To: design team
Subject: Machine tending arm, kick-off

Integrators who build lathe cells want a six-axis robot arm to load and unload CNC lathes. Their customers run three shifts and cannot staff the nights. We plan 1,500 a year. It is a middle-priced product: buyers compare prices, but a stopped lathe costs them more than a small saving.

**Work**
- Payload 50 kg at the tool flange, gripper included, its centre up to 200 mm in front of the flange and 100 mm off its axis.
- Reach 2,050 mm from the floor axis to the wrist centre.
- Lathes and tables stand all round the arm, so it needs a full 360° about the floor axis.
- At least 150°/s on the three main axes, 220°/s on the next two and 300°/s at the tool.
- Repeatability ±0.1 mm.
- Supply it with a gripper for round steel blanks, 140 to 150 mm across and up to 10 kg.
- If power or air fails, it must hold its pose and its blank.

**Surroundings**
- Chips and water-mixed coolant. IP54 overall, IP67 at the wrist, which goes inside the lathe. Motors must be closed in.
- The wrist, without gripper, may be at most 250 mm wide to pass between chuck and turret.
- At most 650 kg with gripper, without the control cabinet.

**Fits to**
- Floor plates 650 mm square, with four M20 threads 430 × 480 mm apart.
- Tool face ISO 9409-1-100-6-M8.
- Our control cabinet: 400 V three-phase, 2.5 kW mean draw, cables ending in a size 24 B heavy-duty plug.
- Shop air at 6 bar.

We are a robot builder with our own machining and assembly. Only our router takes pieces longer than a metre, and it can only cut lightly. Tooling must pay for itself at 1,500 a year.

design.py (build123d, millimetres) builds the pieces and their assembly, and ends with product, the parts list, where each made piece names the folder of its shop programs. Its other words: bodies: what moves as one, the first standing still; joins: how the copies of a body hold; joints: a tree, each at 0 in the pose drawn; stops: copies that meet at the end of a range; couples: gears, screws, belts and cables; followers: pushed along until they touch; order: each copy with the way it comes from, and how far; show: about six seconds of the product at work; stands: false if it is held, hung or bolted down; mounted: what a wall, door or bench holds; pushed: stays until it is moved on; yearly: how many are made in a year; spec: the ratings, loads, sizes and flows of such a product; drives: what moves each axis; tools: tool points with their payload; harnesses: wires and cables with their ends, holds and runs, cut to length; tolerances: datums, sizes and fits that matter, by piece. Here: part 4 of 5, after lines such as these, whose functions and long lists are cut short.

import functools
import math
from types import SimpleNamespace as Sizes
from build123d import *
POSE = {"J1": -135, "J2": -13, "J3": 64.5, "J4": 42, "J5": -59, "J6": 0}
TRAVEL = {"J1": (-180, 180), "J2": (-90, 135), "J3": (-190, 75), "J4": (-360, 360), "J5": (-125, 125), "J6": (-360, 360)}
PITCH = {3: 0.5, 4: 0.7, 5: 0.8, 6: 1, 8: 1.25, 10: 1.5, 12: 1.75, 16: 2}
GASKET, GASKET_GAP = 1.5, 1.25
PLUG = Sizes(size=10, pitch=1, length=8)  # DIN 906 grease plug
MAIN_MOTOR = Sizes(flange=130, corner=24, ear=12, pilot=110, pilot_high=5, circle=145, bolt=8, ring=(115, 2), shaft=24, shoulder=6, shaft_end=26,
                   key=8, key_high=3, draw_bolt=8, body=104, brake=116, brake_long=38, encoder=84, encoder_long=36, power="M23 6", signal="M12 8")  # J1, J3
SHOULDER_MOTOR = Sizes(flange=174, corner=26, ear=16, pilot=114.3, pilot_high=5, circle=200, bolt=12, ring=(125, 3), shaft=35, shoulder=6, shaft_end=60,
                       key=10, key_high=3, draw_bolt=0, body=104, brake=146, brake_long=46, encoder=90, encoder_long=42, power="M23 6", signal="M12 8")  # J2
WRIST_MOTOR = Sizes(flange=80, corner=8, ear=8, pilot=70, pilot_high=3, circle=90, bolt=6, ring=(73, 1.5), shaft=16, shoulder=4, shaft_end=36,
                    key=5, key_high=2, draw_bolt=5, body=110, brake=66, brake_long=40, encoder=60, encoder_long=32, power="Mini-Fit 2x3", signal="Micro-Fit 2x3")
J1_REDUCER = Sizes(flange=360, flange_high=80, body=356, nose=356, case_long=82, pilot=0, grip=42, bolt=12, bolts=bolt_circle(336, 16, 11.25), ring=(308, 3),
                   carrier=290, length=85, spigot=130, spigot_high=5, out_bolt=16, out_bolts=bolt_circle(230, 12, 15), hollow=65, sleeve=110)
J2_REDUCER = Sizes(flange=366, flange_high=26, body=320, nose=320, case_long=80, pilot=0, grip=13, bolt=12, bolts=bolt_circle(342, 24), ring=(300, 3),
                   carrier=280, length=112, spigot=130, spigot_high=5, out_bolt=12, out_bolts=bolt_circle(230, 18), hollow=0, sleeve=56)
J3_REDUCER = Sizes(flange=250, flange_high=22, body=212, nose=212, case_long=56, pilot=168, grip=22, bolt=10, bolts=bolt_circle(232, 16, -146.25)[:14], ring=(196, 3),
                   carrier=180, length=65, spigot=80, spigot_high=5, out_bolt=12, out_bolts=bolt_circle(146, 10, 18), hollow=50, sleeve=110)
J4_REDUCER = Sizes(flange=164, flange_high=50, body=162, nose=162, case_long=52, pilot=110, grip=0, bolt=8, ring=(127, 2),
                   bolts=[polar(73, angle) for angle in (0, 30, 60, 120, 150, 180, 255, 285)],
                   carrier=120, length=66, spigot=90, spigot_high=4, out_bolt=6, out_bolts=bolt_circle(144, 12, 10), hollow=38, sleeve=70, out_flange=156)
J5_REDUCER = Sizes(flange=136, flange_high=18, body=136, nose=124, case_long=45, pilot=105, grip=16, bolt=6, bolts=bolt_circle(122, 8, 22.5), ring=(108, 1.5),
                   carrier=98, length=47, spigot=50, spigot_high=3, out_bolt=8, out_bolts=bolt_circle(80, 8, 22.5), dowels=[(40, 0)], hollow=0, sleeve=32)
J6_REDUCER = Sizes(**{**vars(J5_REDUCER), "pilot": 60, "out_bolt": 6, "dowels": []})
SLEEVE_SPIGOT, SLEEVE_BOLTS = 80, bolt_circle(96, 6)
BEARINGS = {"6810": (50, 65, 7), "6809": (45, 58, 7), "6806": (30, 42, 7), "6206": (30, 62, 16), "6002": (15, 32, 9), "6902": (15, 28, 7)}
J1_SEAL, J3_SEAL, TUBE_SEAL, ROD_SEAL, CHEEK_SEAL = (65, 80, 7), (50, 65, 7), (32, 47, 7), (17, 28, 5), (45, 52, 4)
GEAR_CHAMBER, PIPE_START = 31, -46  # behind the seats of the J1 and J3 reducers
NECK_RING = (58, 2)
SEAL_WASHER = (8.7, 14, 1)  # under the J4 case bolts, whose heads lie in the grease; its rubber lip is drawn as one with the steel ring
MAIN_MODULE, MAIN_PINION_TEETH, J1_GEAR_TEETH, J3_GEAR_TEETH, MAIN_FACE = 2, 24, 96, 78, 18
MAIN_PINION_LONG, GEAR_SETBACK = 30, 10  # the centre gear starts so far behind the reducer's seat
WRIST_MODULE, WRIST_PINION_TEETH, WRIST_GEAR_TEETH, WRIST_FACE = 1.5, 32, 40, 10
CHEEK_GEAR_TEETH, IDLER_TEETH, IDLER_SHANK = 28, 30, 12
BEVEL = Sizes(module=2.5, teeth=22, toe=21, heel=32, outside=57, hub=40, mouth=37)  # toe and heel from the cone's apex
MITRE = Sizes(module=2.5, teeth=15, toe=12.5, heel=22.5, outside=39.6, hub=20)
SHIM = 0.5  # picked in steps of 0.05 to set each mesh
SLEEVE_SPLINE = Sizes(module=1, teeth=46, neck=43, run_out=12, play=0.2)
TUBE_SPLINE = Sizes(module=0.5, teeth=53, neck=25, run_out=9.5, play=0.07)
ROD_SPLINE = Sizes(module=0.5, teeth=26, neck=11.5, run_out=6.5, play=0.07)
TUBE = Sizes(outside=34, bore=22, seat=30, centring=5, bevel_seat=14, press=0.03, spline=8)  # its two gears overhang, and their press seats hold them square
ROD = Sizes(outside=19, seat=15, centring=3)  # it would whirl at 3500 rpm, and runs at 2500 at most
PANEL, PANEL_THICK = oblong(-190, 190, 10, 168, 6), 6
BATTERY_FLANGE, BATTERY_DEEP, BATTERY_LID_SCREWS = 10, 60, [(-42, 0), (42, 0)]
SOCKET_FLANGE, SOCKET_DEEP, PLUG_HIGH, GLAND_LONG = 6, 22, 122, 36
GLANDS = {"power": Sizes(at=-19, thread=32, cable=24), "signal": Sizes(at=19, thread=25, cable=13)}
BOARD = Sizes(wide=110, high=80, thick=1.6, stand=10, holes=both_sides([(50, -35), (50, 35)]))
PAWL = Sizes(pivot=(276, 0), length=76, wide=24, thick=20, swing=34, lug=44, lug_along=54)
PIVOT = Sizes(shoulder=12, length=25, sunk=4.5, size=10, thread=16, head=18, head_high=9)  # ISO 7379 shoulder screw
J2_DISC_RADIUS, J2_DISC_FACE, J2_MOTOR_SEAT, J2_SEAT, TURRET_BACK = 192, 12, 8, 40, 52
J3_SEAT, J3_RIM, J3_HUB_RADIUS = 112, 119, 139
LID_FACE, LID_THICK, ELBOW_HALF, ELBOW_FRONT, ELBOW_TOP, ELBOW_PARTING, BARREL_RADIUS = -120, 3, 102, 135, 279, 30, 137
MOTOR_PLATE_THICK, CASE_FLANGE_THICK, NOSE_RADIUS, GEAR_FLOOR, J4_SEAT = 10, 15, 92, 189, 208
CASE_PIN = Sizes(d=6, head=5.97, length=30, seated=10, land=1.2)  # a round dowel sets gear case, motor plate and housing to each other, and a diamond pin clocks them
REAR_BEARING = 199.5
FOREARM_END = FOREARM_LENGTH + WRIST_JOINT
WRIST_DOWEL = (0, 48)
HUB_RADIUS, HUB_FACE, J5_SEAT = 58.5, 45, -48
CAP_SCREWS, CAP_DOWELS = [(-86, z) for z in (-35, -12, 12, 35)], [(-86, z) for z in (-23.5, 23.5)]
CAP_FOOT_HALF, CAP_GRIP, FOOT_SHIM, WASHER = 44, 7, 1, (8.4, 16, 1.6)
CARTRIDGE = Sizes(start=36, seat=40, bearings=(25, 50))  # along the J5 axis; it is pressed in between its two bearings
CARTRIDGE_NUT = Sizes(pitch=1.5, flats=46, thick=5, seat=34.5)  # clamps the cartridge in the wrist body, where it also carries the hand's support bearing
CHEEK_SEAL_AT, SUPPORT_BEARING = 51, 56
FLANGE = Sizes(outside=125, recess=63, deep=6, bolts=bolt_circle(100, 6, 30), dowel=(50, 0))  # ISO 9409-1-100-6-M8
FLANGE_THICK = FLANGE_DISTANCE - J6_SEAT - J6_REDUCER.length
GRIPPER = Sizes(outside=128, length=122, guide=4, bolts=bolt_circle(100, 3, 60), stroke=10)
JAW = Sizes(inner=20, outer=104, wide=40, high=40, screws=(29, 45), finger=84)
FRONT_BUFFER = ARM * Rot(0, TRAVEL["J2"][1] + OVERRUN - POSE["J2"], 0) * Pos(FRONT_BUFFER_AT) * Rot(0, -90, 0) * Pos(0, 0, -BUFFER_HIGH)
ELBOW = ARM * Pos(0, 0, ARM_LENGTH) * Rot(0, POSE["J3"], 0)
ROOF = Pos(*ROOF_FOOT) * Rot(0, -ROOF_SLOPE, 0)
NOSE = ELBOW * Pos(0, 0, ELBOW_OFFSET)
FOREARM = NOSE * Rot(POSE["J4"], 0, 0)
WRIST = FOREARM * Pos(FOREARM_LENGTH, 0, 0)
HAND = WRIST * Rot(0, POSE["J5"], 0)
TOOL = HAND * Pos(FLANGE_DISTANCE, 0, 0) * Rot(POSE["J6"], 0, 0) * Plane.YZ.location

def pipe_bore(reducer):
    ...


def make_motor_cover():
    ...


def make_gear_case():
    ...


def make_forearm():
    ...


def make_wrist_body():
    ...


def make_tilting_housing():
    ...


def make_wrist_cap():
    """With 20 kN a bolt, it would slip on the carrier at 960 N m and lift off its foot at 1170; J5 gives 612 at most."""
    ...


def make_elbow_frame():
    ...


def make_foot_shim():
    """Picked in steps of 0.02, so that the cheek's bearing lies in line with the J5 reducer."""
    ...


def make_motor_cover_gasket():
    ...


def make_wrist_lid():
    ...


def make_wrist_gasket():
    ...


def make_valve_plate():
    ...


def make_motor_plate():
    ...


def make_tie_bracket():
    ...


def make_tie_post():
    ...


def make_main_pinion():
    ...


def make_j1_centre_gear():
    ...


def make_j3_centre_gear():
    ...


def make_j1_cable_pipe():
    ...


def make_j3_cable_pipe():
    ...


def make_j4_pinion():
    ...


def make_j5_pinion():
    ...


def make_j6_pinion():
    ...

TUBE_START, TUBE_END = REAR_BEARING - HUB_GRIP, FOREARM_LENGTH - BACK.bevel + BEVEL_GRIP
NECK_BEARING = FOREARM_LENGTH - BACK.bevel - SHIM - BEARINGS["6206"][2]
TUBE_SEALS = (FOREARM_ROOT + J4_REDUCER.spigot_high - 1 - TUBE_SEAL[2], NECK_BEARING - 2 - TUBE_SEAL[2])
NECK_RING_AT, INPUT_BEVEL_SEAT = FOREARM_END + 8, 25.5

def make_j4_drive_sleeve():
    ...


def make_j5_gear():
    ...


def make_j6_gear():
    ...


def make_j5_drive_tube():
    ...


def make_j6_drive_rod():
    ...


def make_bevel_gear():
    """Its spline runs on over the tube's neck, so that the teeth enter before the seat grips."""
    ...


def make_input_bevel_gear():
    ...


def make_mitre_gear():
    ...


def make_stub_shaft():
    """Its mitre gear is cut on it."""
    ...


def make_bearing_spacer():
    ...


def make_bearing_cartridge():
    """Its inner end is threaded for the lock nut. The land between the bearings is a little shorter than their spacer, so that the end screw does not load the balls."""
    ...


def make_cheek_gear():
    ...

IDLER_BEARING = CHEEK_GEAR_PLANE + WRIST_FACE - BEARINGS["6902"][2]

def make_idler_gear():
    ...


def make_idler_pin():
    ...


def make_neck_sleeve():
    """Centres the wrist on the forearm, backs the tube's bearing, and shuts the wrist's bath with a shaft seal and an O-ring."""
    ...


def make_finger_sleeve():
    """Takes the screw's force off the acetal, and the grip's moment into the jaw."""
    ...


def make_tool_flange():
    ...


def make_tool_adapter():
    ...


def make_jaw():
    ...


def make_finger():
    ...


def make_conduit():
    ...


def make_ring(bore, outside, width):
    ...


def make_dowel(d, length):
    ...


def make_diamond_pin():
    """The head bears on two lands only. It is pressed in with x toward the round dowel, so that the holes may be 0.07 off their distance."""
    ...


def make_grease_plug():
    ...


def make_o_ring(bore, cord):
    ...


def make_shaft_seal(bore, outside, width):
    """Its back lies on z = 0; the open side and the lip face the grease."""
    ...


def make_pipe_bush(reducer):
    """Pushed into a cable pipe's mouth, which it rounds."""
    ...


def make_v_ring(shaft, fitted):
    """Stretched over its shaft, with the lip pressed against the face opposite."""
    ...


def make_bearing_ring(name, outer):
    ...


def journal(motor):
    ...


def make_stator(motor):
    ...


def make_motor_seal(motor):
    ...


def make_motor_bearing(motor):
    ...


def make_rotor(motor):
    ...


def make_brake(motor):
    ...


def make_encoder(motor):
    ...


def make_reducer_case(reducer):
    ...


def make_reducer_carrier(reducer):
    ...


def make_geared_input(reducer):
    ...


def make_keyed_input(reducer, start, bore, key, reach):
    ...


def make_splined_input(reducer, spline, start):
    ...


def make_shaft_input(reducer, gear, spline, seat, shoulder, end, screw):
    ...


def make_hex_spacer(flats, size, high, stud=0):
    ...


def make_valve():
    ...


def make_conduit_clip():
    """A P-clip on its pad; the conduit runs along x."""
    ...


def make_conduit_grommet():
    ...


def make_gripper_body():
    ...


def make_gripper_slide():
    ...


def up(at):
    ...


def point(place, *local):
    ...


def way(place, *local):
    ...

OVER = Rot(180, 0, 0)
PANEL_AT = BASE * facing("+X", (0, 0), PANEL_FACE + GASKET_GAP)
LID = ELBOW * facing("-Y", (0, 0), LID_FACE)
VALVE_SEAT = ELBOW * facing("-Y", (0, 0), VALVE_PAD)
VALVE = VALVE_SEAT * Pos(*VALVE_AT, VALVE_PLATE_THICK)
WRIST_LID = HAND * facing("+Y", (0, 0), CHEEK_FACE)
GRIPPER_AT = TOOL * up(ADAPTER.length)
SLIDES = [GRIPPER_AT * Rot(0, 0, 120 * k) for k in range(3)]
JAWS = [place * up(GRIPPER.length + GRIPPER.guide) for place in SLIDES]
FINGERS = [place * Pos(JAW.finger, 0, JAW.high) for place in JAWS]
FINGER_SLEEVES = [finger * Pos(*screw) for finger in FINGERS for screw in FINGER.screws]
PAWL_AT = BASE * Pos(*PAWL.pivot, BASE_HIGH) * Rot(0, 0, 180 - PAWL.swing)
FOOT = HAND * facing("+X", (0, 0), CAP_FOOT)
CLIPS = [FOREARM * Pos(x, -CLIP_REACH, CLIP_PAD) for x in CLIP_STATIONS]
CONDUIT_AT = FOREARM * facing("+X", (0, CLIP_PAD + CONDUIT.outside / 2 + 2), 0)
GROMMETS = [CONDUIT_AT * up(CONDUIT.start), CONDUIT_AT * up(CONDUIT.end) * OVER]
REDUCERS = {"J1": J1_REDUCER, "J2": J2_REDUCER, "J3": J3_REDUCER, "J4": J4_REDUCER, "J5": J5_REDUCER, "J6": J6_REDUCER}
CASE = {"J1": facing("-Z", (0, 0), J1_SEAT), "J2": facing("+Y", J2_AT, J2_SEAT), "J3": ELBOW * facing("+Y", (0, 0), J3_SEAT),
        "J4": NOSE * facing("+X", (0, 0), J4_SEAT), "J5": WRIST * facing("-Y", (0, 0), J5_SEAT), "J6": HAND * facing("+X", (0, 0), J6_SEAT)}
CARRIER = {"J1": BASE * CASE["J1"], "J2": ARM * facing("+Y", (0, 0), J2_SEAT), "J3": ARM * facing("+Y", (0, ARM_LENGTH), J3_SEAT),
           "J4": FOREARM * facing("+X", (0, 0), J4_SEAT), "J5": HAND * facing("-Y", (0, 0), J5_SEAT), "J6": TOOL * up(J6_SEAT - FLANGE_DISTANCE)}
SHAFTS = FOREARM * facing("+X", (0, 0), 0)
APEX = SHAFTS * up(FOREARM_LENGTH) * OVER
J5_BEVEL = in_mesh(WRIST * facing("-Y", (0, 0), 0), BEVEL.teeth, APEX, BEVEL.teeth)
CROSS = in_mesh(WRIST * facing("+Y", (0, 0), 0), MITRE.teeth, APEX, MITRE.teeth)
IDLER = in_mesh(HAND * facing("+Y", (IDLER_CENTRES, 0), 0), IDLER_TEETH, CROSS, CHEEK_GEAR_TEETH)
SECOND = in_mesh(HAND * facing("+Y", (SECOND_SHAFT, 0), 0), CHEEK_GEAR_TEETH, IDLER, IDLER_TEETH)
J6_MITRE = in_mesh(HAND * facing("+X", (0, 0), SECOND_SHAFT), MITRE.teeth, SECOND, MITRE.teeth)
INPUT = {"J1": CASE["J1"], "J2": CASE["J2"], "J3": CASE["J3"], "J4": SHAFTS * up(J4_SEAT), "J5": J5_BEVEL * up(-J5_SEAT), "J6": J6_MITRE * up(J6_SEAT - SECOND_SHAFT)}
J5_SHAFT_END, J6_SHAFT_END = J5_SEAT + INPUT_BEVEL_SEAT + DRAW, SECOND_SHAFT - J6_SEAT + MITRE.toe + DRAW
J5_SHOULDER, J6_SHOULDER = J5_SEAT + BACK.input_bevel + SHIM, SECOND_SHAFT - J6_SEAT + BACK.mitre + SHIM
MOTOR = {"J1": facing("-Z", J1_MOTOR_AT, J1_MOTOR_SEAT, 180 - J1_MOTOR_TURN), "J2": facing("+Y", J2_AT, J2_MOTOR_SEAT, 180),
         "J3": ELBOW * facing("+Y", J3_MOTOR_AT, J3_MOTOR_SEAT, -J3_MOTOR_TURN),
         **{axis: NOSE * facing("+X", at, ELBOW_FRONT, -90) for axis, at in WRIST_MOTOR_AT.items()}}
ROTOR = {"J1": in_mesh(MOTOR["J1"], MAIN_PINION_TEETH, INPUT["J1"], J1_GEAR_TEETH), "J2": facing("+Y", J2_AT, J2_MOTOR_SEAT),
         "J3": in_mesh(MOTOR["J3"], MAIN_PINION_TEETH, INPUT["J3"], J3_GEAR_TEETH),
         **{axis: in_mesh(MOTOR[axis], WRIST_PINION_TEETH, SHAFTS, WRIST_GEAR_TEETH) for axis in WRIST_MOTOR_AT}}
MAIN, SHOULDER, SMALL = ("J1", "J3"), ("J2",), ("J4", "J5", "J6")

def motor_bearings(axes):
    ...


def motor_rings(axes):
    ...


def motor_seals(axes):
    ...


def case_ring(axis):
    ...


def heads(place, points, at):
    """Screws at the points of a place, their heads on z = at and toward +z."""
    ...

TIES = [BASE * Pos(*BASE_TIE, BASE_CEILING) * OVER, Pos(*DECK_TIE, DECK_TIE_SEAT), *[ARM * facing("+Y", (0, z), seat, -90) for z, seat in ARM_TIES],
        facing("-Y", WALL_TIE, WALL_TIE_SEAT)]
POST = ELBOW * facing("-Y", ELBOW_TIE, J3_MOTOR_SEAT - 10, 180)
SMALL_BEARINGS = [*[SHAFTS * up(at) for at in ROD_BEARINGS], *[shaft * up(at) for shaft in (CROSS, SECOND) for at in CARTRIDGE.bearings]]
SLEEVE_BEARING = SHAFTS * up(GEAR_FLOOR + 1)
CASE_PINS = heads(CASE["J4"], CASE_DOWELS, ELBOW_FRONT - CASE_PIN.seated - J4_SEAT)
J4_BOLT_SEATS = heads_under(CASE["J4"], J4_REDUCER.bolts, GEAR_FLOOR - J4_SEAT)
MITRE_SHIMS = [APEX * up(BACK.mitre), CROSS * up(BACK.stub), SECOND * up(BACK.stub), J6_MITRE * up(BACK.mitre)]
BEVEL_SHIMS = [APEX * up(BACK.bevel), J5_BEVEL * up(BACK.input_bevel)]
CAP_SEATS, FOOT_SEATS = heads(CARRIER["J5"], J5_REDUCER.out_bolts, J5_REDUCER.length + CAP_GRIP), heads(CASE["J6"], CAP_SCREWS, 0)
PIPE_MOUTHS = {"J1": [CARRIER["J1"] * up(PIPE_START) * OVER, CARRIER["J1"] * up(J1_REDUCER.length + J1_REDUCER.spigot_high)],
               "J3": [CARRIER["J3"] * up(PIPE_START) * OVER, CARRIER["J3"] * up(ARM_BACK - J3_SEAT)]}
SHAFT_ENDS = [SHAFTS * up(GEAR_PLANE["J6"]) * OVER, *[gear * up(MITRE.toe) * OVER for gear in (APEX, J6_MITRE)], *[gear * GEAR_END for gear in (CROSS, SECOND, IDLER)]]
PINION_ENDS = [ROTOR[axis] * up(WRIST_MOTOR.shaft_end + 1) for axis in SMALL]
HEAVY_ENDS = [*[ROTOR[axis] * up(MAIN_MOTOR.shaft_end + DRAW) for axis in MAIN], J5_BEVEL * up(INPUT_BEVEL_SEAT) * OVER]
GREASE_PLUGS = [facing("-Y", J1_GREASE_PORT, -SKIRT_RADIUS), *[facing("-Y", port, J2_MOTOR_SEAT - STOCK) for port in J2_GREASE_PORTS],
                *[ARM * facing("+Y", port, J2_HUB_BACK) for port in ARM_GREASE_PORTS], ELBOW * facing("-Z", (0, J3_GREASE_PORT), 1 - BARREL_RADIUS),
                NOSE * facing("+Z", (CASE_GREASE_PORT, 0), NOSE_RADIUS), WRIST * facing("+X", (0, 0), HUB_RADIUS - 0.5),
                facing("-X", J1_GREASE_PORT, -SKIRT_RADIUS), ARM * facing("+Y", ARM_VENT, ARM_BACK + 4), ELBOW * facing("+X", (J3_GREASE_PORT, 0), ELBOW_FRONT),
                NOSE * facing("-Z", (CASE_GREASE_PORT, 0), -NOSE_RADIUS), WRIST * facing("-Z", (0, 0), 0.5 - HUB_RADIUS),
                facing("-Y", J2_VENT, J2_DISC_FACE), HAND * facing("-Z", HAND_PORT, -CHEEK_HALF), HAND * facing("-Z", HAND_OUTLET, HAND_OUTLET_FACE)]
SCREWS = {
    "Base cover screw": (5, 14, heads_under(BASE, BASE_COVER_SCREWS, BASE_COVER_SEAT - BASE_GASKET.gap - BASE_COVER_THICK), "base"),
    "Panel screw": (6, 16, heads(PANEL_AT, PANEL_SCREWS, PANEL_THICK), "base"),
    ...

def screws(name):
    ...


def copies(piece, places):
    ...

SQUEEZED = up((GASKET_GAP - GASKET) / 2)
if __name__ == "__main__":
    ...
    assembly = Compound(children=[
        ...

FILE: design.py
        LID * up(GASKET_GAP + LID_THICK) * make_elbow_frame(),  # Elbow frame-1
        ELBOW * ROOF * SQUEEZED * make_motor_cover_gasket(),  # Motor cover gasket-1
        ELBOW * ROOF * up(GASKET_GAP) * make_motor_cover(),  # Motor cover-1
        VALVE_SEAT * make_valve_plate(),  # Valve plate-1
        VALVE * make_valve(),  # Valve-1
        CASE["J4"] * up(ELBOW_FRONT - J4_SEAT) * make_motor_plate(),  # Motor plate-1
        NOSE * make_gear_case(),  # Gear case-1
        CASE_PINS[0] * up(1) * make_dowel(CASE_PIN.d, 28),  # Case dowel-1
        CASE_PINS[1] * make_diamond_pin(),  # Case diamond pin-1
        FOREARM * make_forearm(),  # Forearm-1
        CONDUIT_AT * make_conduit(),  # Conduit-1
        *copies(make_conduit_grommet(), GROMMETS),  # Conduit grommet
        *copies(make_conduit_clip(), CLIPS),  # Conduit clip
        SHAFTS * Pos(*WRIST_DOWEL, FOREARM_END - 9) * make_dowel(6, 16),  # Wrist dowel-1
        WRIST * make_wrist_body(),  # Wrist body-1
        HAND * make_tilting_housing(),  # Tilting housing-1

        HAND * make_wrist_cap(),  # Wrist cap-1
        *copies(make_dowel(8, 20), heads(CARRIER["J5"], J5_REDUCER.dowels, J5_REDUCER.length - 10)),  # Cap dowel
        FOOT * make_foot_shim(),  # Foot shim-1
        *copies(make_dowel(6, 40), heads(FOOT, CAP_DOWELS, -10)),  # Foot dowel
        WRIST_LID * SQUEEZED * make_wrist_gasket(),  # Wrist gasket-1
        WRIST_LID * up(GASKET_GAP) * make_wrist_lid(),  # Wrist lid-1
        TOOL * up(-FLANGE_THICK) * make_tool_flange(),  # Tool flange-1
        TOOL * Pos(*FLANGE.dowel, -8) * make_dowel(8, 16),  # Tool dowel-1
        TOOL * make_tool_adapter(),  # Tool adapter-1
        GRIPPER_AT * make_gripper_body(),  # Gripper body-1
        *copies(make_gripper_slide(), SLIDES),  # Gripper slide
        *copies(make_jaw(), JAWS),  # Jaw
        *copies(make_finger(), FINGERS),  # Finger
        *copies(make_finger_sleeve(), FINGER_SLEEVES),  # Finger sleeve
        *copies(make_tie_bracket(), TIES),  # Tie bracket
        POST * make_tie_post(),  # Tie post-1
        CASE["J1"] * make_reducer_case(J1_REDUCER),  # J1 reducer case-1
        CARRIER["J1"] * make_reducer_carrier(J1_REDUCER),  # J1 reducer carrier-1
        INPUT["J1"] * make_geared_input(J1_REDUCER),  # J1 reducer input-1
        case_ring("J1") * make_o_ring(*J1_REDUCER.ring),  # J1 case O-ring-1
        CASE["J2"] * make_reducer_case(J2_REDUCER),  # J2 reducer case-1
        CARRIER["J2"] * make_reducer_carrier(J2_REDUCER),  # J2 reducer carrier-1
        INPUT["J2"] * make_keyed_input(J2_REDUCER, J2_MOTOR_SEAT + SHOULDER_MOTOR.shoulder - J2_SEAT, SHOULDER_MOTOR.shaft, SHOULDER_MOTOR.key, 20.8),  # J2 reducer input-1
        case_ring("J2") * make_o_ring(*J2_REDUCER.ring),  # J2 case O-ring-1
        CASE["J3"] * make_reducer_case(J3_REDUCER),  # J3 reducer case-1
        CARRIER["J3"] * make_reducer_carrier(J3_REDUCER),  # J3 reducer carrier-1
        INPUT["J3"] * make_geared_input(J3_REDUCER),  # J3 reducer input-1
        case_ring("J3") * make_o_ring(*J3_REDUCER.ring),  # J3 case O-ring-1
        CASE["J4"] * make_reducer_case(J4_REDUCER),  # J4 reducer case-1
        CARRIER["J4"] * make_reducer_carrier(J4_REDUCER),  # J4 reducer carrier-1
        INPUT["J4"] * make_splined_input(J4_REDUCER, SLEEVE_SPLINE, 5),  # J4 reducer input-1
        case_ring("J4") * make_o_ring(*J4_REDUCER.ring),  # J4 case O-ring-1
        CASE["J5"] * make_reducer_case(J5_REDUCER),  # J5 reducer case-1
        CARRIER["J5"] * make_reducer_carrier(J5_REDUCER),  # J5 reducer carrier-1
        INPUT["J5"] * make_shaft_input(J5_REDUCER, BEVEL, TUBE_SPLINE, TUBE.seat, J5_SHOULDER, J5_SHAFT_END, 8),  # J5 reducer input-1
        case_ring("J5") * make_o_ring(*J5_REDUCER.ring),  # J5 case O-ring-1
        CASE["J6"] * make_reducer_case(J6_REDUCER),  # J6 reducer case-1
        CARRIER["J6"] * make_reducer_carrier(J6_REDUCER),  # J6 reducer carrier-1
        INPUT["J6"] * make_shaft_input(J6_REDUCER, MITRE, ROD_SPLINE, ROD.seat, J6_SHOULDER, J6_SHAFT_END, 5),  # J6 reducer input-1
        case_ring("J6") * make_o_ring(*J6_REDUCER.ring),  # J6 case O-ring-1
        CASE["J1"] * up(-GEAR_CHAMBER - J1_SEAL[2]) * make_shaft_seal(*J1_SEAL),  # J1 pipe seal-1
        CASE["J3"] * up(-GEAR_CHAMBER - J3_SEAL[2]) * make_shaft_seal(*J3_SEAL),  # J3 pipe seal-1
        *copies(make_shaft_seal(*TUBE_SEAL), [SHAFTS * up(TUBE_SEALS[0] + TUBE_SEAL[2]) * OVER, SHAFTS * up(TUBE_SEALS[1])]),  # Tube seal
        *copies(make_shaft_seal(*ROD_SEAL), [SHAFTS * up(TUBE_START) * OVER, SHAFTS * up(TUBE_END)]),  # Rod seal
        CROSS * up(CHEEK_SEAL_AT) * make_shaft_seal(*CHEEK_SEAL),  # Cheek seal-1
        SHAFTS * up(NECK_RING_AT) * make_o_ring(*NECK_RING),  # Neck O-ring-1
        CASE["J3"] * make_v_ring(J3_REDUCER.flange, J3_RIM - J3_SEAT),  # J3 dust seal-1
        CARRIER["J1"] * make_j1_cable_pipe(),  # J1 cable pipe-1
        CARRIER["J3"] * make_j3_cable_pipe(),  # J3 cable pipe-1
        *copies(make_pipe_bush(J1_REDUCER), PIPE_MOUTHS["J1"]),  # J1 pipe bush
        *copies(make_pipe_bush(J3_REDUCER), PIPE_MOUTHS["J3"]),  # J3 pipe bush
        INPUT["J1"] * make_j1_centre_gear(),  # J1 centre gear-1
        INPUT["J3"] * make_j3_centre_gear(),  # J3 centre gear-1
        *copies(make_stator(MAIN_MOTOR), [MOTOR[axis] for axis in MAIN]),  # Main motor stator
        *copies(make_brake(MAIN_MOTOR), [MOTOR[axis] for axis in MAIN]),  # Main motor brake
        *copies(make_encoder(MAIN_MOTOR), [MOTOR[axis] for axis in MAIN]),  # Main motor encoder
        *copies(make_rotor(MAIN_MOTOR), [ROTOR[axis] for axis in MAIN]),  # Main motor rotor
        *copies(make_motor_bearing(MAIN_MOTOR), motor_bearings(MAIN)),  # Main motor bearing
        *copies(make_motor_seal(MAIN_MOTOR), motor_seals(MAIN)),  # Main motor seal
        *copies(make_o_ring(*MAIN_MOTOR.ring), motor_rings(MAIN)),  # Main motor O-ring
        *copies(make_stator(SHOULDER_MOTOR), [MOTOR[axis] for axis in SHOULDER]),  # Shoulder motor stator
        *copies(make_brake(SHOULDER_MOTOR), [MOTOR[axis] for axis in SHOULDER]),  # Shoulder motor brake
        *copies(make_encoder(SHOULDER_MOTOR), [MOTOR[axis] for axis in SHOULDER]),  # Shoulder motor encoder
        *copies(make_rotor(SHOULDER_MOTOR), [ROTOR[axis] for axis in SHOULDER]),  # Shoulder motor rotor
        *copies(make_motor_bearing(SHOULDER_MOTOR), motor_bearings(SHOULDER)),  # Shoulder motor bearing
        *copies(make_motor_seal(SHOULDER_MOTOR), motor_seals(SHOULDER)),  # Shoulder motor seal
        *copies(make_o_ring(*SHOULDER_MOTOR.ring), motor_rings(SHOULDER)),  # Shoulder motor O-ring
        *copies(make_stator(WRIST_MOTOR), [MOTOR[axis] for axis in SMALL]),  # Wrist motor stator
        *copies(make_brake(WRIST_MOTOR), [MOTOR[axis] for axis in SMALL]),  # Wrist motor brake
        *copies(make_encoder(WRIST_MOTOR), [MOTOR[axis] for axis in SMALL]),  # Wrist motor encoder
        *copies(make_rotor(WRIST_MOTOR), [ROTOR[axis] for axis in SMALL]),  # Wrist motor rotor
        *copies(make_motor_bearing(WRIST_MOTOR), motor_bearings(SMALL)),  # Wrist motor bearing
        *copies(make_motor_seal(WRIST_MOTOR), motor_seals(SMALL)),  # Wrist motor seal
        *copies(make_o_ring(*WRIST_MOTOR.ring), motor_rings(SMALL)),  # Wrist motor O-ring
        *copies(make_main_pinion(), [ROTOR[axis] for axis in MAIN]),  # Main pinion
        ROTOR["J4"] * make_j4_pinion(),  # J4 pinion-1
        ROTOR["J5"] * make_j5_pinion(),  # J5 pinion-1
        ROTOR["J6"] * make_j6_pinion(),  # J6 pinion-1
        SHAFTS * make_j4_drive_sleeve(),  # J4 drive sleeve-1
        SHAFTS * make_j5_gear(),  # J5 gear-1
        SHAFTS * make_j6_gear(),  # J6 gear-1
        SHAFTS * make_j5_drive_tube(),  # J5 drive tube-1
        SHAFTS * make_j6_drive_rod(),  # J6 drive rod-1
        SHAFTS * make_neck_sleeve(),  # Neck sleeve-1
        APEX * make_bevel_gear(),  # Bevel gear-1
        J5_BEVEL * make_input_bevel_gear(),  # Input bevel gear-1
        *copies(make_mitre_gear(), [APEX, J6_MITRE]),  # Mitre gear
        *copies(make_stub_shaft(), [CROSS, SECOND]),  # Stub shaft
        *copies(make_bearing_cartridge(), [CROSS, SECOND]),  # Bearing cartridge
        CROSS * up(CARTRIDGE_NUT.seat - CARTRIDGE_NUT.thick) * make_hex_spacer(CARTRIDGE_NUT.flats, CARTRIDGE.seat, CARTRIDGE_NUT.thick),  # Cartridge nut-1
        *copies(make_bearing_spacer(), [CROSS, SECOND]),  # Bearing spacer
        *copies(make_cheek_gear(), [CROSS, SECOND]),  # Cheek gear
        IDLER * make_idler_gear(),  # Idler gear-1
        IDLER * make_idler_pin(),  # Idler pin-1
        *copies(make_ring(ROD.seat + 0.1, MITRE.hub, SHIM), MITRE_SHIMS),  # Mitre shim
        *copies(make_ring(TUBE.seat + 0.1, BEVEL.hub, SHIM), BEVEL_SHIMS),  # Bevel shim
        *copies(make_grease_plug(), GREASE_PLUGS),  # Grease plug
        *copies(make_bearing_ring("6002", False), SMALL_BEARINGS),  # Bearing 6002 inner
        *copies(make_bearing_ring("6002", True), SMALL_BEARINGS),  # Bearing 6002 outer
        IDLER * up(IDLER_BEARING) * make_bearing_ring("6902", False),  # Bearing 6902 inner-1
        IDLER * up(IDLER_BEARING) * make_bearing_ring("6902", True),  # Bearing 6902 outer-1
        SLEEVE_BEARING * make_bearing_ring("6810", False),  # Bearing 6810 inner-1
        SLEEVE_BEARING * make_bearing_ring("6810", True),  # Bearing 6810 outer-1
        CROSS * up(SUPPORT_BEARING) * make_bearing_ring("6809", False),  # Bearing 6809 inner-1
        CROSS * up(SUPPORT_BEARING) * make_bearing_ring("6809", True),  # Bearing 6809 outer-1
        SHAFTS * up(REAR_BEARING) * make_bearing_ring("6806", False),  # Bearing 6806 inner-1
        SHAFTS * up(REAR_BEARING) * make_bearing_ring("6806", True),  # Bearing 6806 outer-1
        SHAFTS * up(NECK_BEARING) * make_bearing_ring("6206", False),  # Bearing 6206 inner-1
        SHAFTS * up(NECK_BEARING) * make_bearing_ring("6206", True),  # Bearing 6206 outer-1
        *copies(make_ring(*WASHER), CAP_SEATS + FOOT_SEATS),  # Cap washer
        *copies(make_ring(*SEAL_WASHER), J4_BOLT_SEATS),  # Seal washer
        *copies(make_ring(5.3, 18, 1.5), SHAFT_ENDS),  # End washer
        *copies(make_ring(5.3, 20, 1.5), PINION_ENDS),  # Pinion washer
        *copies(make_ring(8.4, 32, 4), HEAVY_ENDS),  # Draw washer
        *screws("Base cover screw"),  # Base cover screw
        *screws("Panel screw"),  # Panel screw
        *screws("Socket screw"),  # Socket screw
        *screws("Battery box screw"),  # Battery box screw
        *screws("Battery lid screw"),  # Battery lid screw
        *screws("Board screw"),  # Board screw
        *screws("Earth screw"),  # Earth screw
        *screws("J1 carrier bolt"),  # J1 carrier bolt
        *screws("J1 case bolt"),  # J1 case bolt
        *screws("J1 gear screw"),  # J1 gear screw
        *screws("J1 motor bolt"),  # J1 motor bolt
        *screws("J2 case bolt"),  # J2 case bolt
        *screws("J2 carrier bolt"),  # J2 carrier bolt
        *screws("J2 motor bolt"),  # J2 motor bolt
        *screws("Shoulder cover screw"),  # Shoulder cover screw
        *screws("Deck lid screw"),  # Deck lid screw
        *screws("Guard screw"),  # Guard screw
        *screws("Arm cover screw"),  # Arm cover screw
        *screws("J3 carrier bolt"),  # J3 carrier bolt
        *screws("J3 case bolt"),  # J3 case bolt
        *screws("J3 gear screw"),  # J3 gear screw
        *screws("J3 motor bolt"),  # J3 motor bolt
        *screws("Elbow lid screw"),  # Elbow lid screw
        *screws("Motor cover screw"),  # Motor cover screw
        *screws("Valve plate screw"),  # Valve plate screw
        *screws("Valve screw"),  # Valve screw
        *screws("Gear case bolt"),  # Gear case bolt
        *screws("Wrist motor bolt"),  # Wrist motor bolt
        *screws("J4 case bolt"),  # J4 case bolt
        *screws("Forearm bolt"),  # Forearm bolt
        *screws("Wrist bolt"),  # Wrist bolt
        *screws("Clip screw"),  # Clip screw
        *screws("J5 case bolt"),  # J5 case bolt
        *screws("Cap bolt"),  # Cap bolt
        *screws("Cap foot bolt"),  # Cap foot bolt
        *screws("Wrist lid screw"),  # Wrist lid screw
        *screws("J6 case bolt"),  # J6 case bolt
        *screws("Flange bolt"),  # Flange bolt
        *screws("Adapter bolt"),  # Adapter bolt
        *screws("Gripper bolt"),  # Gripper bolt
        *screws("Jaw screw"),  # Jaw screw
        *screws("Finger screw"),  # Finger screw
        *screws("Bracket screw"),  # Bracket screw
        *screws("End screw"),  # End screw
        *screws("Pinion screw"),  # Pinion screw
        *screws("Draw bolt"),  # Draw bolt
    ])


# ================================================================ pieces
YELLOW, GREY, BLACK = "#f3e13c paint", "#565c5c paint", "black paint"
IRON, CAST_ALUMINIUM, GEAR_STEEL, SHAFT_STEEL = "ductile iron", "aluminium A356", "case-hardening steel 16MnCr5", "alloy steel 42CrMo4"
MADE = [
    (["Base"], "cast iron", GREY),
    (["Turret", "Lower arm"], IRON, YELLOW),
    (["Shoulder cover", "Cable guard", "Arm cover", "Elbow housing", "Motor cover", "Gear case", "Forearm", "Wrist body", "Tilting housing"], CAST_ALUMINIUM, YELLOW),
    (["Wrist cap"], CAST_ALUMINIUM, BLACK),
    (["Connector panel"], "mild steel S235", GREY),
    (["Motor plate", "Valve plate"], "mild steel S235", YELLOW),
    (["Deck lid", "Elbow lid", "Wrist lid"], "aluminium 5052-H32", YELLOW),
    (["Shoulder frame", "Elbow frame", "Deck frame"], "steel DC01", YELLOW),
    (["Base cover"], "steel DC01", "zinc steel"),
    (["Foot shim"], "stainless steel 304", "steel"),
    (["Tie bracket", "Tie post"], "structural steel S355", "zinc steel"),
    (["Base gasket", "Panel gasket", "Shoulder gasket", "Deck gasket", "Arm gasket", "Elbow gasket", "Motor cover gasket", "Wrist gasket"], "rubber NBR", "black rubber"),
    (["Deck grommet", "Arm grommet"], "rubber EPDM", "black rubber"),
    (["Main pinion", "J1 centre gear", "J3 centre gear", "J4 pinion", "J5 pinion", "J6 pinion", "J4 drive sleeve", "J5 gear", "J6 gear", "Cheek gear", "Idler gear"], GEAR_STEEL, "steel"),
    (["Bevel gear", "Input bevel gear", "Mitre gear", "Stub shaft"], GEAR_STEEL, "steel"),
    (["J5 drive tube", "J6 drive rod", "Idler pin"], SHAFT_STEEL, "steel"),
    (["J1 cable pipe", "J3 cable pipe", "Bearing cartridge", "Bearing spacer", "Neck sleeve"], "steel C45", "steel"),
    (["J1 stop pin", "J3 stop pin"], "steel C45", YELLOW),
    (["Stop pawl"], "structural steel S355", "blackened steel"),
    (["Finger sleeve"], "free-cutting steel 11SMnPb30", "zinc steel"),
    (["Tool flange"], "steel C45", "nickel steel"),
    (["Tool adapter"], "aluminium 6061-T6", "aluminium"),
    (["Jaw"], "aluminium 7075-T6", "aluminium"),
    (["Finger"], "acetal (POM)", "#f2eee0 plastic"),
    (["Conduit"], "PVC", "black plastic"),
    (["Encoder board"], "FR4", "green plastic"),
]


def thread(size, spot, start, end, male=False, pitch=0):
    return {"male": male, "d": size, "pitch": pitch or PITCH[size], "from": [*spot, start], "to": [*spot, end]}


def bought(name, finish, material, grams, *threads):
    return {"bought": name, "finish": finish, "material": material, "grams": grams, **({"threads": list(threads)} if threads else {})}


def o_ring(bore, cord):
    return {"bought": f"ORING {bore}x{cord}", "material": "rubber NBR", "finish": "black rubber"}


def shaft_seal(bore, outside, width):
    return bought(f"radial shaft seal {bore} x {outside} x {width} NBR", "black rubber", "rubber NBR", round(outside * width / 28))


def reducer_pieces(axis, name, grams, *input_threads):
    reducer = REDUCERS[axis]
    case_threads = [thread(reducer.bolt, bolt, 0, 2 * reducer.bolt) for bolt in reducer.bolts if not reducer.grip]
    out_threads = [thread(reducer.out_bolt, bolt, reducer.length, reducer.length - 2 * reducer.out_bolt) for bolt in reducer.out_bolts]
    return {f"{axis} reducer case": bought(name, BLACK, "steel", grams[0], *case_threads),
            f"{axis} reducer carrier": bought(name, YELLOW if axis == "J4" else "blackened steel", "steel", grams[1], *out_threads),
            f"{axis} reducer input": bought(name, "steel", "steel", grams[2], *input_threads),
            f"{axis} case O-ring": o_ring(*reducer.ring)}


def motor_pieces(kind, motor, name, grams):
    draw = [thread(motor.draw_bolt, (0, 0), motor.shaft_end, motor.shaft_end - 2.5 * motor.draw_bolt)] if motor.draw_bolt else []
    return {f"{kind} motor stator": bought(name, BLACK, "steel", round(0.57 * grams)),
            f"{kind} motor rotor": bought(name, "steel", "steel", round(0.21 * grams), *draw),
            f"{kind} motor bearing": bought(name, "steel", "steel", round(7 * journal(motor))),
            f"{kind} motor seal": bought(name, "black rubber", "rubber FKM", round(0.4 * journal(motor))),
            f"{kind} motor brake": bought(name, BLACK, "steel", round(0.18 * grams)),
            f"{kind} motor encoder": bought(name, "#c0281e plastic", "PBT-GF30", round(0.03 * grams)),
            f"{kind} motor O-ring": o_ring(*motor.ring)}


RATIO = {"J1": 34.86, "J2": 129, "J3": 36.75, "J4": 81, "J5": 63, "J6": 41}
SLEEVE_THREADS = [thread(6, bolt, -GEAR_SETBACK, 12 - GEAR_SETBACK) for bolt in SLEEVE_BOLTS]
GRIPPER_NAME = "pneumatic three-jaw gripper with double-acting cylinder and grip-keeping spring, size 125, 10 mm a jaw, 6 bar"
CONNECTOR_NAME = "modular heavy-duty connector set size 24 B, power contacts 40 A 690 V, signal contacts 10 A, leading earth contacts, screen clamps, locking levers"
BATTERY_NAME = "panel battery box for four D cells in series, with lid, spring contacts and leads"
PIECES = {
    **{name: {"folder": name.lower().replace(" ", "_"), "material": material, "finish": finish} for names, material, finish in MADE for name in names},
    **reducer_pieces("J1", "hollow cycloidal reducer with main bearings, ratio 34.86, 1960 N m (RV-200C class)", (19600, 33500, 2500), *SLEEVE_THREADS),
    **reducer_pieces("J2", "cycloidal reducer with main bearings, ratio 129, 4410 N m (RV-450E class)", (16200, 49200, 1000)),
    **reducer_pieces("J3", "hollow cycloidal reducer with main bearings, ratio 36.75, 1176 N m (RV-120C class)", (6900, 8800, 2700), *SLEEVE_THREADS),
    **reducer_pieces("J4", "cycloidal reducer with main bearings and hollow input gear, ratio 81, 412 N m, tilting moment 1660 N m, 3320 at a stop (RV-42N class)", (2900, 3900, 400)),
    **reducer_pieces("J5", "cycloidal reducer with main bearings, ratio 63, 245 N m (RV-25N class)", (1780, 1850, 170), thread(8, (0, 0), J5_SHAFT_END, J5_SHAFT_END + 20)),
    **reducer_pieces("J6", "cycloidal reducer with main bearings, ratio 41, 245 N m (RV-25N class)", (1780, 1850, 170), thread(5, (0, 0), J6_SHAFT_END, J6_SHAFT_END + 12.5)),
    **motor_pieces("Main", MAIN_MOTOR, "AC servo motor 400 V 3 kW, 12 N m at stall, 4200 rpm at most, with FKM shaft seal, 24 V brake and absolute encoder", 13000),
    **motor_pieces("Shoulder", SHOULDER_MOTOR, "AC servo motor 400 V 5 kW, 28 N m at stall, 4000 rpm at most, with FKM shaft seal, 24 V brake and absolute encoder", 24000),
    **motor_pieces("Wrist", WRIST_MOTOR, "AC servo motor 400 V 1 kW, 4 N m at stall, 5000 rpm at most, with FKM shaft seal, 24 V brake and absolute encoder", 4600),
    **{f"Bearing {name} {ring}": {"bought": f"BEARING {name}"} for name in ("6002", "6902") for ring in ("inner", "outer")},
    **{f"Bearing {name} {ring}": bought(f"ball bearing {name} C3 " + " x ".join(map(str, BEARINGS[name])), "steel", "steel", grams)
       for name, grams in (("6810", 26), ("6809", 20), ("6806", 13), ("6206", 100)) for ring in ("inner", "outer")},
    **{name: {"bought": f"ISO4762 M{size}x{length}", "finish": "blackened steel"} for name, (size, length, *_) in SCREWS.items()},
    "Case dowel": {"bought": "ISO2338 6x28"},
    "Case diamond pin": bought("diamond locating pin 6 x 30, hardened, shank n6, head e7", "steel", "steel", 5),
    "Wrist dowel": {"bought": "ISO2338 6x16"},
    "Tool dowel": {"bought": "ISO2338 8x16"},
    "Cap dowel": {"bought": "ISO2338 8x20"},
    "Foot dowel": {"bought": "ISO2338 6x40"},
    "Cap washer": {"bought": "ISO7089 M8", "finish": "blackened steel"},
    "Seal washer": bought("bonded seal washer M8, " + " x ".join(map(str, SEAL_WASHER)) + ", steel with NBR lip", "zinc steel", "steel", 0.7),
    "Pawl screw": bought("shoulder screw ISO 7379 12 x 25, M10", "blackened steel", "steel", 46, thread(PIVOT.size, (0, 0), 0, -PIVOT.thread, True)),
    "Cartridge nut": bought("thin hexagon lock nut M40 x 1.5, 46 across flats x 5, steel", "steel", "steel", 23,
                            thread(CARTRIDGE.seat, (0, 0), CARTRIDGE_NUT.thick, 0, pitch=CARTRIDGE_NUT.pitch)),
    "Mitre shim": bought("shim washer 15 x 20 x 0.5", "steel", "steel", 0.5),
    "Bevel shim": bought("shim washer 30 x 40 x 0.5", "steel", "steel", 2),
    "End washer": bought("shaft end washer 5.3 x 18 x 1.5", "steel", "steel", 3),
    "Pinion washer": bought("shaft end washer 5.3 x 20 x 1.5", "steel", "steel", 3.5),
    "Draw washer": bought("shaft end washer 8.4 x 32 x 4", "steel", "steel", 24),
    "Grease plug": bought("screw plug DIN 906 M10 x 1", "blackened steel", "steel", 4, thread(PLUG.size, (0, 0), 0, -PLUG.length, True, PLUG.pitch)),
    "J1 pipe seal": shaft_seal(*J1_SEAL),
    "J3 pipe seal": shaft_seal(*J3_SEAL),
    "Tube seal": shaft_seal(*TUBE_SEAL),
    "Rod seal": shaft_seal(*ROD_SEAL),
    "Cheek seal": shaft_seal(*CHEEK_SEAL),
    "Neck O-ring": o_ring(*NECK_RING),
    **{f"{axis} pipe bush": bought(f"push-in cable bush for a {pipe_bore(REDUCERS[axis])} mm bore", "black plastic", "PA6", 6) for axis in MAIN},
    "J3 dust seal": bought("V-ring seal 250 NBR", "black rubber", "rubber NBR", 60),
    "J2 buffer": bought("rubber buffer 40 x 30 with M10 stud", "black rubber", "rubber NR", 65, thread(10, (0, 0), 0, -15, True)),
    "Main socket": bought(CONNECTOR_NAME, "#98a2ae paint", "aluminium", 380),
    "Main plug": bought(CONNECTOR_NAME, "#98a2ae paint", "aluminium", 520, *[thread(gland.thread, (0, gland.at), PLUG_HIGH, PLUG_HIGH - 10, pitch=1.5) for gland in GLANDS.values()]),
    **{f"{name.title()} gland": bought(f"cable gland M{gland.thread} x 1.5, nickel-plated", "chrome", "brass", 3 * gland.thread, thread(gland.thread, (0, 0), 0, -8, True, 1.5))
       for name, gland in GLANDS.items()},
    "Earth washer": bought("serrated lock washer DIN 6798 A 6.4", "zinc steel", "steel", 0.4),
    "Air inlet": bought("push-in bulkhead union for 6 mm hose, M14 x 1", "chrome", "brass", 35, thread(14, (0, 0), 0, -14, True, 1)),
    "Air inlet nut": bought("bulkhead nut M14 x 1", "chrome", "brass", 4, thread(14, (0, 0), 5, 0, pitch=1)),
    "Battery box": bought(BATTERY_NAME, "black plastic", "ABS", 150, *[thread(4, screw, BATTERY_FLANGE, 0) for screw in BATTERY_LID_SCREWS]),
    "Battery lid": bought("lid of the battery box, with contact strips", "black plastic", "ABS", 45),
    "Cell": bought("alkaline D cell LR20 1.5 V", "#b87333 paint", "steel", 140),
    "Board spacer": bought("hexagon spacer M3 x 10, male and female", "brass", "brass", 2, thread(3, (0, 0), BOARD.stand, 3), thread(3, (0, 0), 0, -PANEL_THICK, True)),
    "Valve": bought("5/2 solenoid valve 24 V 1 W on a bulkhead sub-base, push-in ports 6 mm", "aluminium", "aluminium", 190),
    "Conduit grommet": bought("end grommet for 32 mm conduit, bore 12", "black rubber", "rubber EPDM", 10),
    "Conduit clip": bought("P-clip DIN 3016 32 x 15", "blackened steel", "steel", 22),
    "Gripper body": bought(GRIPPER_NAME, "#77786c paint", "aluminium", 3300),
    "Gripper slide": bought(GRIPPER_NAME, "steel", "steel", 180, *[thread(8, (x, 0), GRIPPER.length + GRIPPER.guide, GRIPPER.length + GRIPPER.guide - 18) for x in JAW.screws]),
}


# ================================================================ bodies and joints
def named(*pieces):
    """Copies: a plain name is that piece's first copy, and (name, 2, 3) are its second and third."""
    return [f"{piece[0]}-{k}" for piece in ((piece, 1) if isinstance(piece, str) else piece for piece in pieces) for k in piece[1:]]


MOTOR_COPY = {"J1": ("Main", 1), "J2": ("Shoulder", 1), "J3": ("Main", 2), "J4": ("Wrist", 1), "J5": ("Wrist", 2), "J6": ("Wrist", 3)}


def of_motor(axis, *parts):
    kind, k = MOTOR_COPY[axis]
    numbers = {"front": ("bearing", 2 * k - 1), "rear": ("bearing", 2 * k)}
    return [f"{kind} motor {name}-{number}" for name, number in (numbers.get(part, (part, k)) for part in parts)]


STILL = ("stator", "seal", "brake", "encoder", "O-ring")
BODIES = {
    "base": named("Base", "Pawl screw", "J1 reducer carrier", "J1 cable pipe"),
    "stop pawl": named("Stop pawl"),
    "turret": named("Turret", "Shoulder gasket", "Shoulder cover", "Shoulder frame", "Deck lid", "Deck frame", ("J2 buffer", 1, 2), "J1 stop pin", "Cable guard", ("Tie bracket", 2, 5),
                    "J1 reducer case", "J1 case O-ring", "J1 pipe seal", "J2 reducer case", "J2 case O-ring", ("Grease plug", 1, 2, 3, 9, 14), "Deck gasket", "Deck grommet")
    + of_motor("J1", *STILL, "front", "rear") + of_motor("J2", *STILL, "front", "rear"),
    "arm": named("Lower arm", "Arm cover", "J2 reducer carrier", "J3 reducer carrier", "J3 cable pipe", ("J3 pipe bush", 1, 2), ("Tie bracket", 3, 4), ("Grease plug", 4, 5, 10),
                 "Arm gasket", "Arm grommet", ("Earth washer", 5)),
    "elbow": named("Elbow housing", "Elbow gasket", "Elbow lid", "Elbow frame", "Motor cover gasket", "Motor cover", "Valve plate", "Valve", "Motor plate", "Gear case",
                   "Case dowel", "Case diamond pin", "Tie post", "J3 stop pin", "J3 reducer case", "J3 case O-ring", "J3 pipe seal", "J3 dust seal", "J4 reducer case", "J4 case O-ring",
                   "Bearing 6810 outer", ("Grease plug", 6, 7, 11, 12), ("Seal washer", *range(1, 9)))
    + of_motor("J3", *STILL, "front", "rear") + of_motor("J4", *STILL, "front", "rear") + of_motor("J5", *STILL) + of_motor("J6", *STILL),
    "forearm": named("Forearm", "J4 reducer carrier", "Conduit", ("Conduit clip", 1, 2), ("Conduit grommet", 1, 2), "Wrist dowel", "Wrist body", "Neck sleeve", "Neck O-ring",
                     ("Tube seal", 1, 2), "Bearing 6206 outer", "Bearing cartridge", "Cartridge nut", ("Bearing 6002 outer", 3, 4), "Bearing 6809 inner", "J5 reducer case",
                     "J5 case O-ring", ("Grease plug", 8, 13)),
    "hand": named("Tilting housing", "Wrist cap", "Cap dowel", "Foot shim", ("Foot dowel", 1, 2), ("Cap washer", *range(1, 13)), "Wrist gasket", "Wrist lid", "J5 reducer carrier",
                  "J6 reducer case", "J6 case O-ring", ("Bearing cartridge", 2), ("Bearing 6002 outer", 5, 6), "Bearing 6809 outer", "Cheek seal", "Idler pin", "Bearing 6902 inner",
                  ("End washer", 6), ("Grease plug", 15, 16)),
    "tool": named("Tool flange", "J6 reducer carrier", "Tool dowel", "Tool adapter", "Gripper body"),
    **{f"jaw {k}": named(("Gripper slide", k), ("Jaw", k), ("Finger", k), ("Finger sleeve", 2 * k - 1, 2 * k)) for k in (1, 2, 3)},
    "J1 input": named("J1 reducer input", "J1 centre gear"),
    "J1 rotor": of_motor("J1", "rotor") + named("Main pinion", "Draw washer"),
    "J2 rotor": of_motor("J2", "rotor") + named("J2 reducer input"),
    "J3 input": named("J3 reducer input", "J3 centre gear"),
    "J3 rotor": of_motor("J3", "rotor") + named(("Main pinion", 2), ("Draw washer", 2)),
    "J4 sleeve": named("J4 drive sleeve", "J4 reducer input", "Bearing 6810 inner", "Bearing 6806 outer"),
    "J5 tube": named("J5 drive tube", "J5 gear", "Bevel gear", "Bevel shim", "Bearing 6806 inner", "Bearing 6206 inner", ("Bearing 6002 outer", 1, 2), ("Rod seal", 1, 2)),
    "J5 input": named("J5 reducer input", "Input bevel gear", ("Bevel shim", 2), ("Draw washer", 3)),
    "J6 rod": named("J6 drive rod", "J6 gear", "Mitre gear", "Mitre shim", ("End washer", 1, 2)),
    "cross shaft": named("Stub shaft", ("Mitre shim", 2), "Bearing spacer", "Cheek gear", ("Bearing 6002 inner", 3, 4), ("End washer", 4)),
    "idler": named("Idler gear", "Bearing 6902 outer"),
    "second shaft": named(("Stub shaft", 2), ("Mitre shim", 3), ("Bearing spacer", 2), ("Cheek gear", 2), ("Bearing 6002 inner", 5, 6), ("End washer", 5)),
    "J6 input": named("J6 reducer input", ("Mitre gear", 2), ("Mitre shim", 4), ("End washer", 3)),
    **{f"{axis} rotor": of_motor(axis, "rotor") + named(f"{axis} pinion", ("Pinion washer", k + 1)) for k, axis in enumerate(SMALL)},
    # A shaft that passes through other axes turns by the sum of their shares. Each share is a hinge of its own, with that shaft's bearings as its body.
    "J6 rod, share of J5": named(("Bearing 6002 inner", 1, 2)),
    "J5 rotor, share of J4": of_motor("J5", "front", "rear"),
    "J6 rotor, share of J4": of_motor("J6", "front"),
    "J6 rotor, share of J5": of_motor("J6", "rear"),
}
for screw_name, (*_, screw_places, screw_bodies) in SCREWS.items():
    for screw_index in range(len(screw_places)):
        BODIES[screw_bodies if isinstance(screw_bodies, str) else screw_bodies[screw_index]].append(f"{screw_name}-{screw_index + 1}")

UP, ACROSS, ALONG, TILT, OUT = [0, 0, 1], [0, 1, 0], way(SHAFTS), way(CROSS), way(TOOL)


def back(direction):
    return [-value for value in direction]


def axis_joint(name, on, moves, place, direction):
    return {"name": name, "type": "hinge", "on": on, "moves": moves, "at": point(place), "axis": direction, "range": [end - POSE[name] for end in TRAVEL[name]]}


# Each shaft: its body, what it turns in, its place and axis, what it follows, the ratio, and the two copies that mesh.
WRIST_STAGE, CHEEK_STAGE = WRIST_GEAR_TEETH / WRIST_PINION_TEETH, CHEEK_GEAR_TEETH / IDLER_TEETH

TRAIN = [
    ("J1 input", "turret", INPUT["J1"], UP, "J1", -RATIO["J1"], named("J1 reducer input", "J1 reducer carrier")),
    ("J1 rotor", "turret", ROTOR["J1"], UP, "J1 input", -J1_GEAR_TEETH / MAIN_PINION_TEETH, named("Main pinion", "J1 centre gear")),
    ("J2 rotor", "turret", ROTOR["J2"], ACROSS, "J2", RATIO["J2"], named("J2 reducer input", "J2 reducer carrier")),
    ("J3 input", "elbow", INPUT["J3"], ACROSS, "J3", -RATIO["J3"], named("J3 reducer input", "J3 reducer carrier")),
    ("J3 rotor", "elbow", ROTOR["J3"], ACROSS, "J3 input", -J3_GEAR_TEETH / MAIN_PINION_TEETH, named(("Main pinion", 2), "J3 centre gear")),
    ("J4 sleeve", "elbow", SLEEVE_BEARING, ALONG, "J4", RATIO["J4"], named("J4 reducer input", "J4 reducer carrier")),
    ("J4 rotor", "elbow", ROTOR["J4"], ALONG, "J4 sleeve", -WRIST_STAGE, named("J4 pinion", "J4 drive sleeve")),
    ("J5 input", "forearm", INPUT["J5"], TILT, "J5", RATIO["J5"], named("J5 reducer input", "J5 reducer carrier")),
    ("J5 tube", "forearm", SHAFTS * up(NECK_BEARING), ALONG, "J5 input", -1, named("Bevel gear", "Input bevel gear")),
    ("J5 rotor, share of J4", "elbow", ROTOR["J5"], ALONG, "J4", -WRIST_STAGE, named("J5 pinion", "J5 gear")),
    ("J5 rotor", "J5 rotor, share of J4", ROTOR["J5"], ALONG, "J5 tube", -WRIST_STAGE, named("J5 pinion", "J5 gear")),
    ("J6 input", "hand", INPUT["J6"], OUT, "J6", RATIO["J6"], named("J6 reducer input", "J6 reducer carrier")),
    ("second shaft", "hand", SECOND * up(HUB_FACE), TILT, "J6 input", -1, named(("Stub shaft", 2), ("Mitre gear", 2))),
    ("idler", "hand", IDLER * up(IDLER_BEARING), TILT, "second shaft", -CHEEK_STAGE, named("Idler gear", ("Cheek gear", 2))),
    ("cross shaft", "hand", CROSS * up(HUB_FACE), TILT, "idler", -1 / CHEEK_STAGE, named("Cheek gear", "Idler gear")),
    ("J6 rod, share of J5", "forearm", SMALL_BEARINGS[1], ALONG, "J5", 1, named("Mitre gear", "Stub shaft")),
    ("J6 rod", "J6 rod, share of J5", SMALL_BEARINGS[1], ALONG, "cross shaft", 1, named("Mitre gear", "Stub shaft")),
    ("J6 rotor, share of J4", "elbow", ROTOR["J6"], ALONG, "J4", -WRIST_STAGE, named("J6 pinion", "J6 gear")),
    ("J6 rotor, share of J5", "J6 rotor, share of J4", ROTOR["J6"], ALONG, "J6 rod, share of J5", -WRIST_STAGE, named("J6 pinion", "J6 gear")),
    ("J6 rotor", "J6 rotor, share of J5", ROTOR["J6"], ALONG, "J6 rod", -WRIST_STAGE, named("J6 pinion", "J6 gear")),
]
# The ranges are the controller's, which also keeps the arm off its own base and the floor. OVERRUN past them, the J1 stop pin meets the pawl on its lug,
# the lower arm one of the J2 buffers, and the J3 stop pin one of the arm's lugs.
JOINTS = [
    axis_joint("J1", "base", "turret", CASE["J1"] * up(40), UP),
    axis_joint("J2", "turret", "arm", CASE["J2"] * up(40), ACROSS),
    axis_joint("J3", "arm", "elbow", CASE["J3"] * up(28), ACROSS),
    axis_joint("J4", "elbow", "forearm", CASE["J4"] * up(22), ALONG),
    axis_joint("J5", "forearm", "hand", WRIST, TILT),
    axis_joint("J6", "hand", "tool", CASE["J6"] * up(22), OUT),
    *[{"name": f"jaw {k + 1}", "type": "slide", "on": "tool", "moves": f"jaw {k + 1}", "at": point(place, 37, 0, GRIPPER.length - 12), "axis": way(place, 1, 0, 0),
       "range": [-GRIPPER.stroke / 2, GRIPPER.stroke / 2]} for k, place in enumerate(SLIDES)],
    {"name": "stop pawl", "type": "hinge", "on": "base", "moves": "stop pawl", "at": point(PAWL_AT * up(PAWL.thick / 2)), "axis": UP, "range": [0, 2 * PAWL.swing]},
    *[{"name": body, "type": "hinge", "on": on, "moves": body, "at": point(place), "axis": direction} for body, on, place, direction, *_ in TRAIN],
]
COUPLES = [{"follows": body, "drive": drive, "ratio": ratio, "between": pair, **({"unit": True} if "reducer" in pair[0] else {})} for body, _, _, _, drive, ratio, pair in TRAIN]

# Rated and peak N m, degrees a second: motor x gearing x efficiency (0.85, at the wrist 0.75), or the reducer's rating or the amplifier's limit where that is lower.
# The torques hold at low speed, and the speeds are the tops of short moves.
RATINGS = {"J1": (1400, 4200, 175), "J2": (3070, 9200, 175), "J3": (1176, 2940, 175), "J4": (300, 675, 250), "J5": (236, 612, 250), "J6": (153, 460, 355)}
PASSES = {"J5": {"with": "J4"}, "J6": {"with": "J5"}}  # the J6 motor turns with J4 as well as with J5
DRIVES = [{"joint": axis, "by": of_motor(axis, "stator", "rotor"), "rated": rated, "peak": peak, "speed": speed, "brake": True, **PASSES.get(axis, {})}
          for axis, (rated, peak, speed) in RATINGS.items()]
DRIVES += [{"joint": f"jaw {k}", "by": named("Gripper body", ("Gripper slide", k)), "rated": 1000, "peak": 1000, "speed": 50} for k in (1, 2, 3)]

# The dowels are m6 in reamed H7 holes, driven in and shut in at both ends; they are drawn at their nominal size
PRESSED = [
    ("J1 cable pipe", "J1 reducer carrier"), ("J3 cable pipe", "J3 reducer carrier"), ("J1 pipe seal", "Turret"), ("J3 pipe seal", "Elbow housing"), ("J3 dust seal", "J3 reducer case"),
    ("Case dowel", "Gear case"), ("Case diamond pin", "Gear case"), ("Wrist dowel", "Forearm"), ("Tool dowel", "Tool flange"),
    ("Bearing cartridge", "Wrist body"), (("Bearing cartridge", 2), "Tilting housing"), ("Idler pin", "Tilting housing"),
    ("Cap dowel", "J5 reducer carrier"), ("J1 stop pin", "Turret"), ("J3 stop pin", "Elbow housing"), ("Deck grommet", "Turret"),
    ("Bearing 6810 outer", "Gear case"), ("Bearing 6810 inner", "J4 drive sleeve"), ("Bearing 6809 outer", "Tilting housing"), ("Bearing 6902 outer", "Idler gear"),
    *[(piece, "J5 drive tube") for piece in ("Bearing 6806 inner", "Bearing 6206 inner", "J5 gear", "Bevel gear")],
    *[(("Bearing 6002 inner", k), ("Stub shaft", (k - 1) // 2)) for k in (3, 4, 5, 6)],
    ("Tube seal", "J4 reducer carrier"), (("Tube seal", 2), "Neck sleeve"), ("Rod seal", "J5 gear"), (("Rod seal", 2), "Bevel gear"), ("Cheek seal", "Tilting housing"),
    ("J3 pipe bush", "J3 cable pipe"), (("J3 pipe bush", 2), "Lower arm"),
    *[((piece, k), seat) for piece, seat in (("J1 pipe bush", "J1 cable pipe"), ("Conduit grommet", "Conduit"), ("Foot dowel", "Tilting housing")) for k in (1, 2)],
]
JOINS = [[*named(*pair), "press"] for pair in PRESSED] + [["Conduit-1", f"Conduit clip-{k}", "clamp"] for k in (1, 2)]


# ================================================================ order of assembly
def put(direction, travel, *pieces):
    return {"put": [name for piece in pieces for name in ([piece] if piece[0] == "@" else piece if isinstance(piece, list) else named(piece))], "from": direction, "travel": travel}


def led(piece, *moves):
    """A piece that leaves its place by several moves of (direction, length)."""
    return {"put": [piece] if piece[0] == "@" else named(piece), "path": [[value * length for value in direction] for direction, length in moves]}


def first(*pieces):
    return {"put": put(UP, 0, *pieces)["put"]}


def drive_in(name, *numbers, travel=0):
    _, length, places, _ = SCREWS[name]
    numbers = numbers or range(1, len(places) + 1)
    return put(way(places[numbers[0] - 1]), travel or length + 250, (name, *numbers))


def group(name, *steps):
    return {"group": name, "steps": list(steps)}


def reducer_unit(axis):
    return named(*(f"{axis} reducer {part}" for part in ("case", "carrier", "input")))


def bearing(size, k=1):
    return named((f"Bearing {size} inner", k), (f"Bearing {size} outer", k))


def end_screw(k):
    return [put(way(SHAFT_ENDS[k - 1]), 100, ("End washer", k)), drive_in("End screw", k)]


def plug_in(*numbers):
    return put(way(GREASE_PLUGS[numbers[0] - 1]), 300, ("Grease plug", *numbers))


def motor_group(axis, pinion=None, washer=None, screw=None):
    shaft = way(MOTOR[axis])
    steps = [first(of_motor(axis, "stator", "rotor", "front", "rear", "seal", "brake", "encoder")), put(shaft, 90, of_motor(axis, "O-ring"))]
    return group(f"{axis} motor", *steps, *([put(shaft, 60, pinion), put(shaft, 60, washer), drive_in(*screw)] if pinion else []))


def reducer_group(axis, *more):
    return group(f"{axis} reducer", first(reducer_unit(axis)), put(back(way(CASE[axis])), 80, f"{axis} case O-ring"), *more)


def hollow_reducer_group(axis):
    """The pipe is pressed in first, with the carrier's back on a ring anvil; the centre gear then covers that face."""
    out = way(CASE[axis])
    return reducer_group(axis, put(out, 160, f"{axis} cable pipe"), put(back(out), 60, f"{axis} centre gear"), drive_in(f"{axis} gear screw"))


def stub_group(k):
    stack = [("Mitre shim", k + 1), bearing("6002", 2 * k + 1), ("Bearing spacer", k)]
    return group(f"stub shaft {k}", first(("Stub shaft", k)), *[put(TILT, 70, piece) for piece in stack])


PANEL_OUT, ROOF_OUT = way(PANEL_AT), way(ELBOW * ROOF)
# The base is bolted to a raised stand that is open in the middle; the robot is lifted off it by four eyebolts in the base.
ORDER = [
    first("Base"), put(UP, 60, "Stop pawl"), put(UP, 250, "Pawl screw"),
    hollow_reducer_group("J1"),
    group("turret", first("Turret"), put(back(UP), 120, "J1 stop pin"), put(back(UP), 90, "J1 pipe seal"),
          put(back(UP), 120, "@J1 reducer"), drive_in("J1 case bolt"), plug_in(1), plug_in(9), plug_in(2, 3, 14),
          led("J1 pipe bush", (UP, 25), (back(ACROSS), 110), (UP, 450)), put(back(UP), 60, ("J1 pipe bush", 2))),
    put(UP, 150, "@turret"), drive_in("J1 carrier bolt"), put(back(UP), 200, "Tie bracket"), drive_in("Bracket screw", 1, 2),
    put(back(UP), 200, ("Earth washer", 3, 4)), drive_in("Earth screw", 3, 4),
    motor_group("J1", "Main pinion", "Draw washer", ("Draw bolt", 1)), put(UP, 500, "@J1 motor"), drive_in("J1 motor bolt", travel=480),
    put(UP, 450, ("Tie bracket", 2)), drive_in("Bracket screw", 3, 4), put(back(ACROSS), 350, ("Tie bracket", 5)), drive_in("Bracket screw", 9, 10, travel=350),
    put(UP, 400, "J2 buffer"), put(way(FRONT_BUFFER), 400, ("J2 buffer", 2)),
    reducer_group("J2"), put(ACROSS, 300, "@J2 reducer"), drive_in("J2 case bolt"),
    put(ACROSS, 250, "Lower arm"), drive_in("J2 carrier bolt"), plug_in(4, 5, 10),
    motor_group("J2"), put(back(ACROSS), 350, "@J2 motor"), drive_in("J2 motor bolt"),
    put(ACROSS, 120, ("Tie bracket", 3, 4)), drive_in("Bracket screw", 5, 6, 7, 8), put(ACROSS, 120, ("Earth washer", 5), ("J3 pipe bush", 2)), drive_in("Earth screw", 5),
    hollow_reducer_group("J3"), motor_group("J3", ("Main pinion", 2), ("Draw washer", 2), ("Draw bolt", 2)),
    group("elbow", first("Elbow housing"), put(ACROSS, 80, "J3 stop pin", "J3 pipe seal"), put(ACROSS, 100, "@J3 reducer"), drive_in("J3 case bolt"),
          put(ACROSS, 120, "J3 dust seal"), put(back(ACROSS), 220, "J3 pipe bush"),
          put(back(ACROSS), 280, "@J3 motor"), drive_in("J3 motor bolt"), put(back(ACROSS), 220, "Tie post"), drive_in("Bracket screw", 11, 12), plug_in(6), plug_in(11)),
    put(back(ACROSS), 450, "@elbow"), drive_in("J3 carrier bolt"),
    reducer_group("J4", put(ALONG, 40, "Tube seal")),
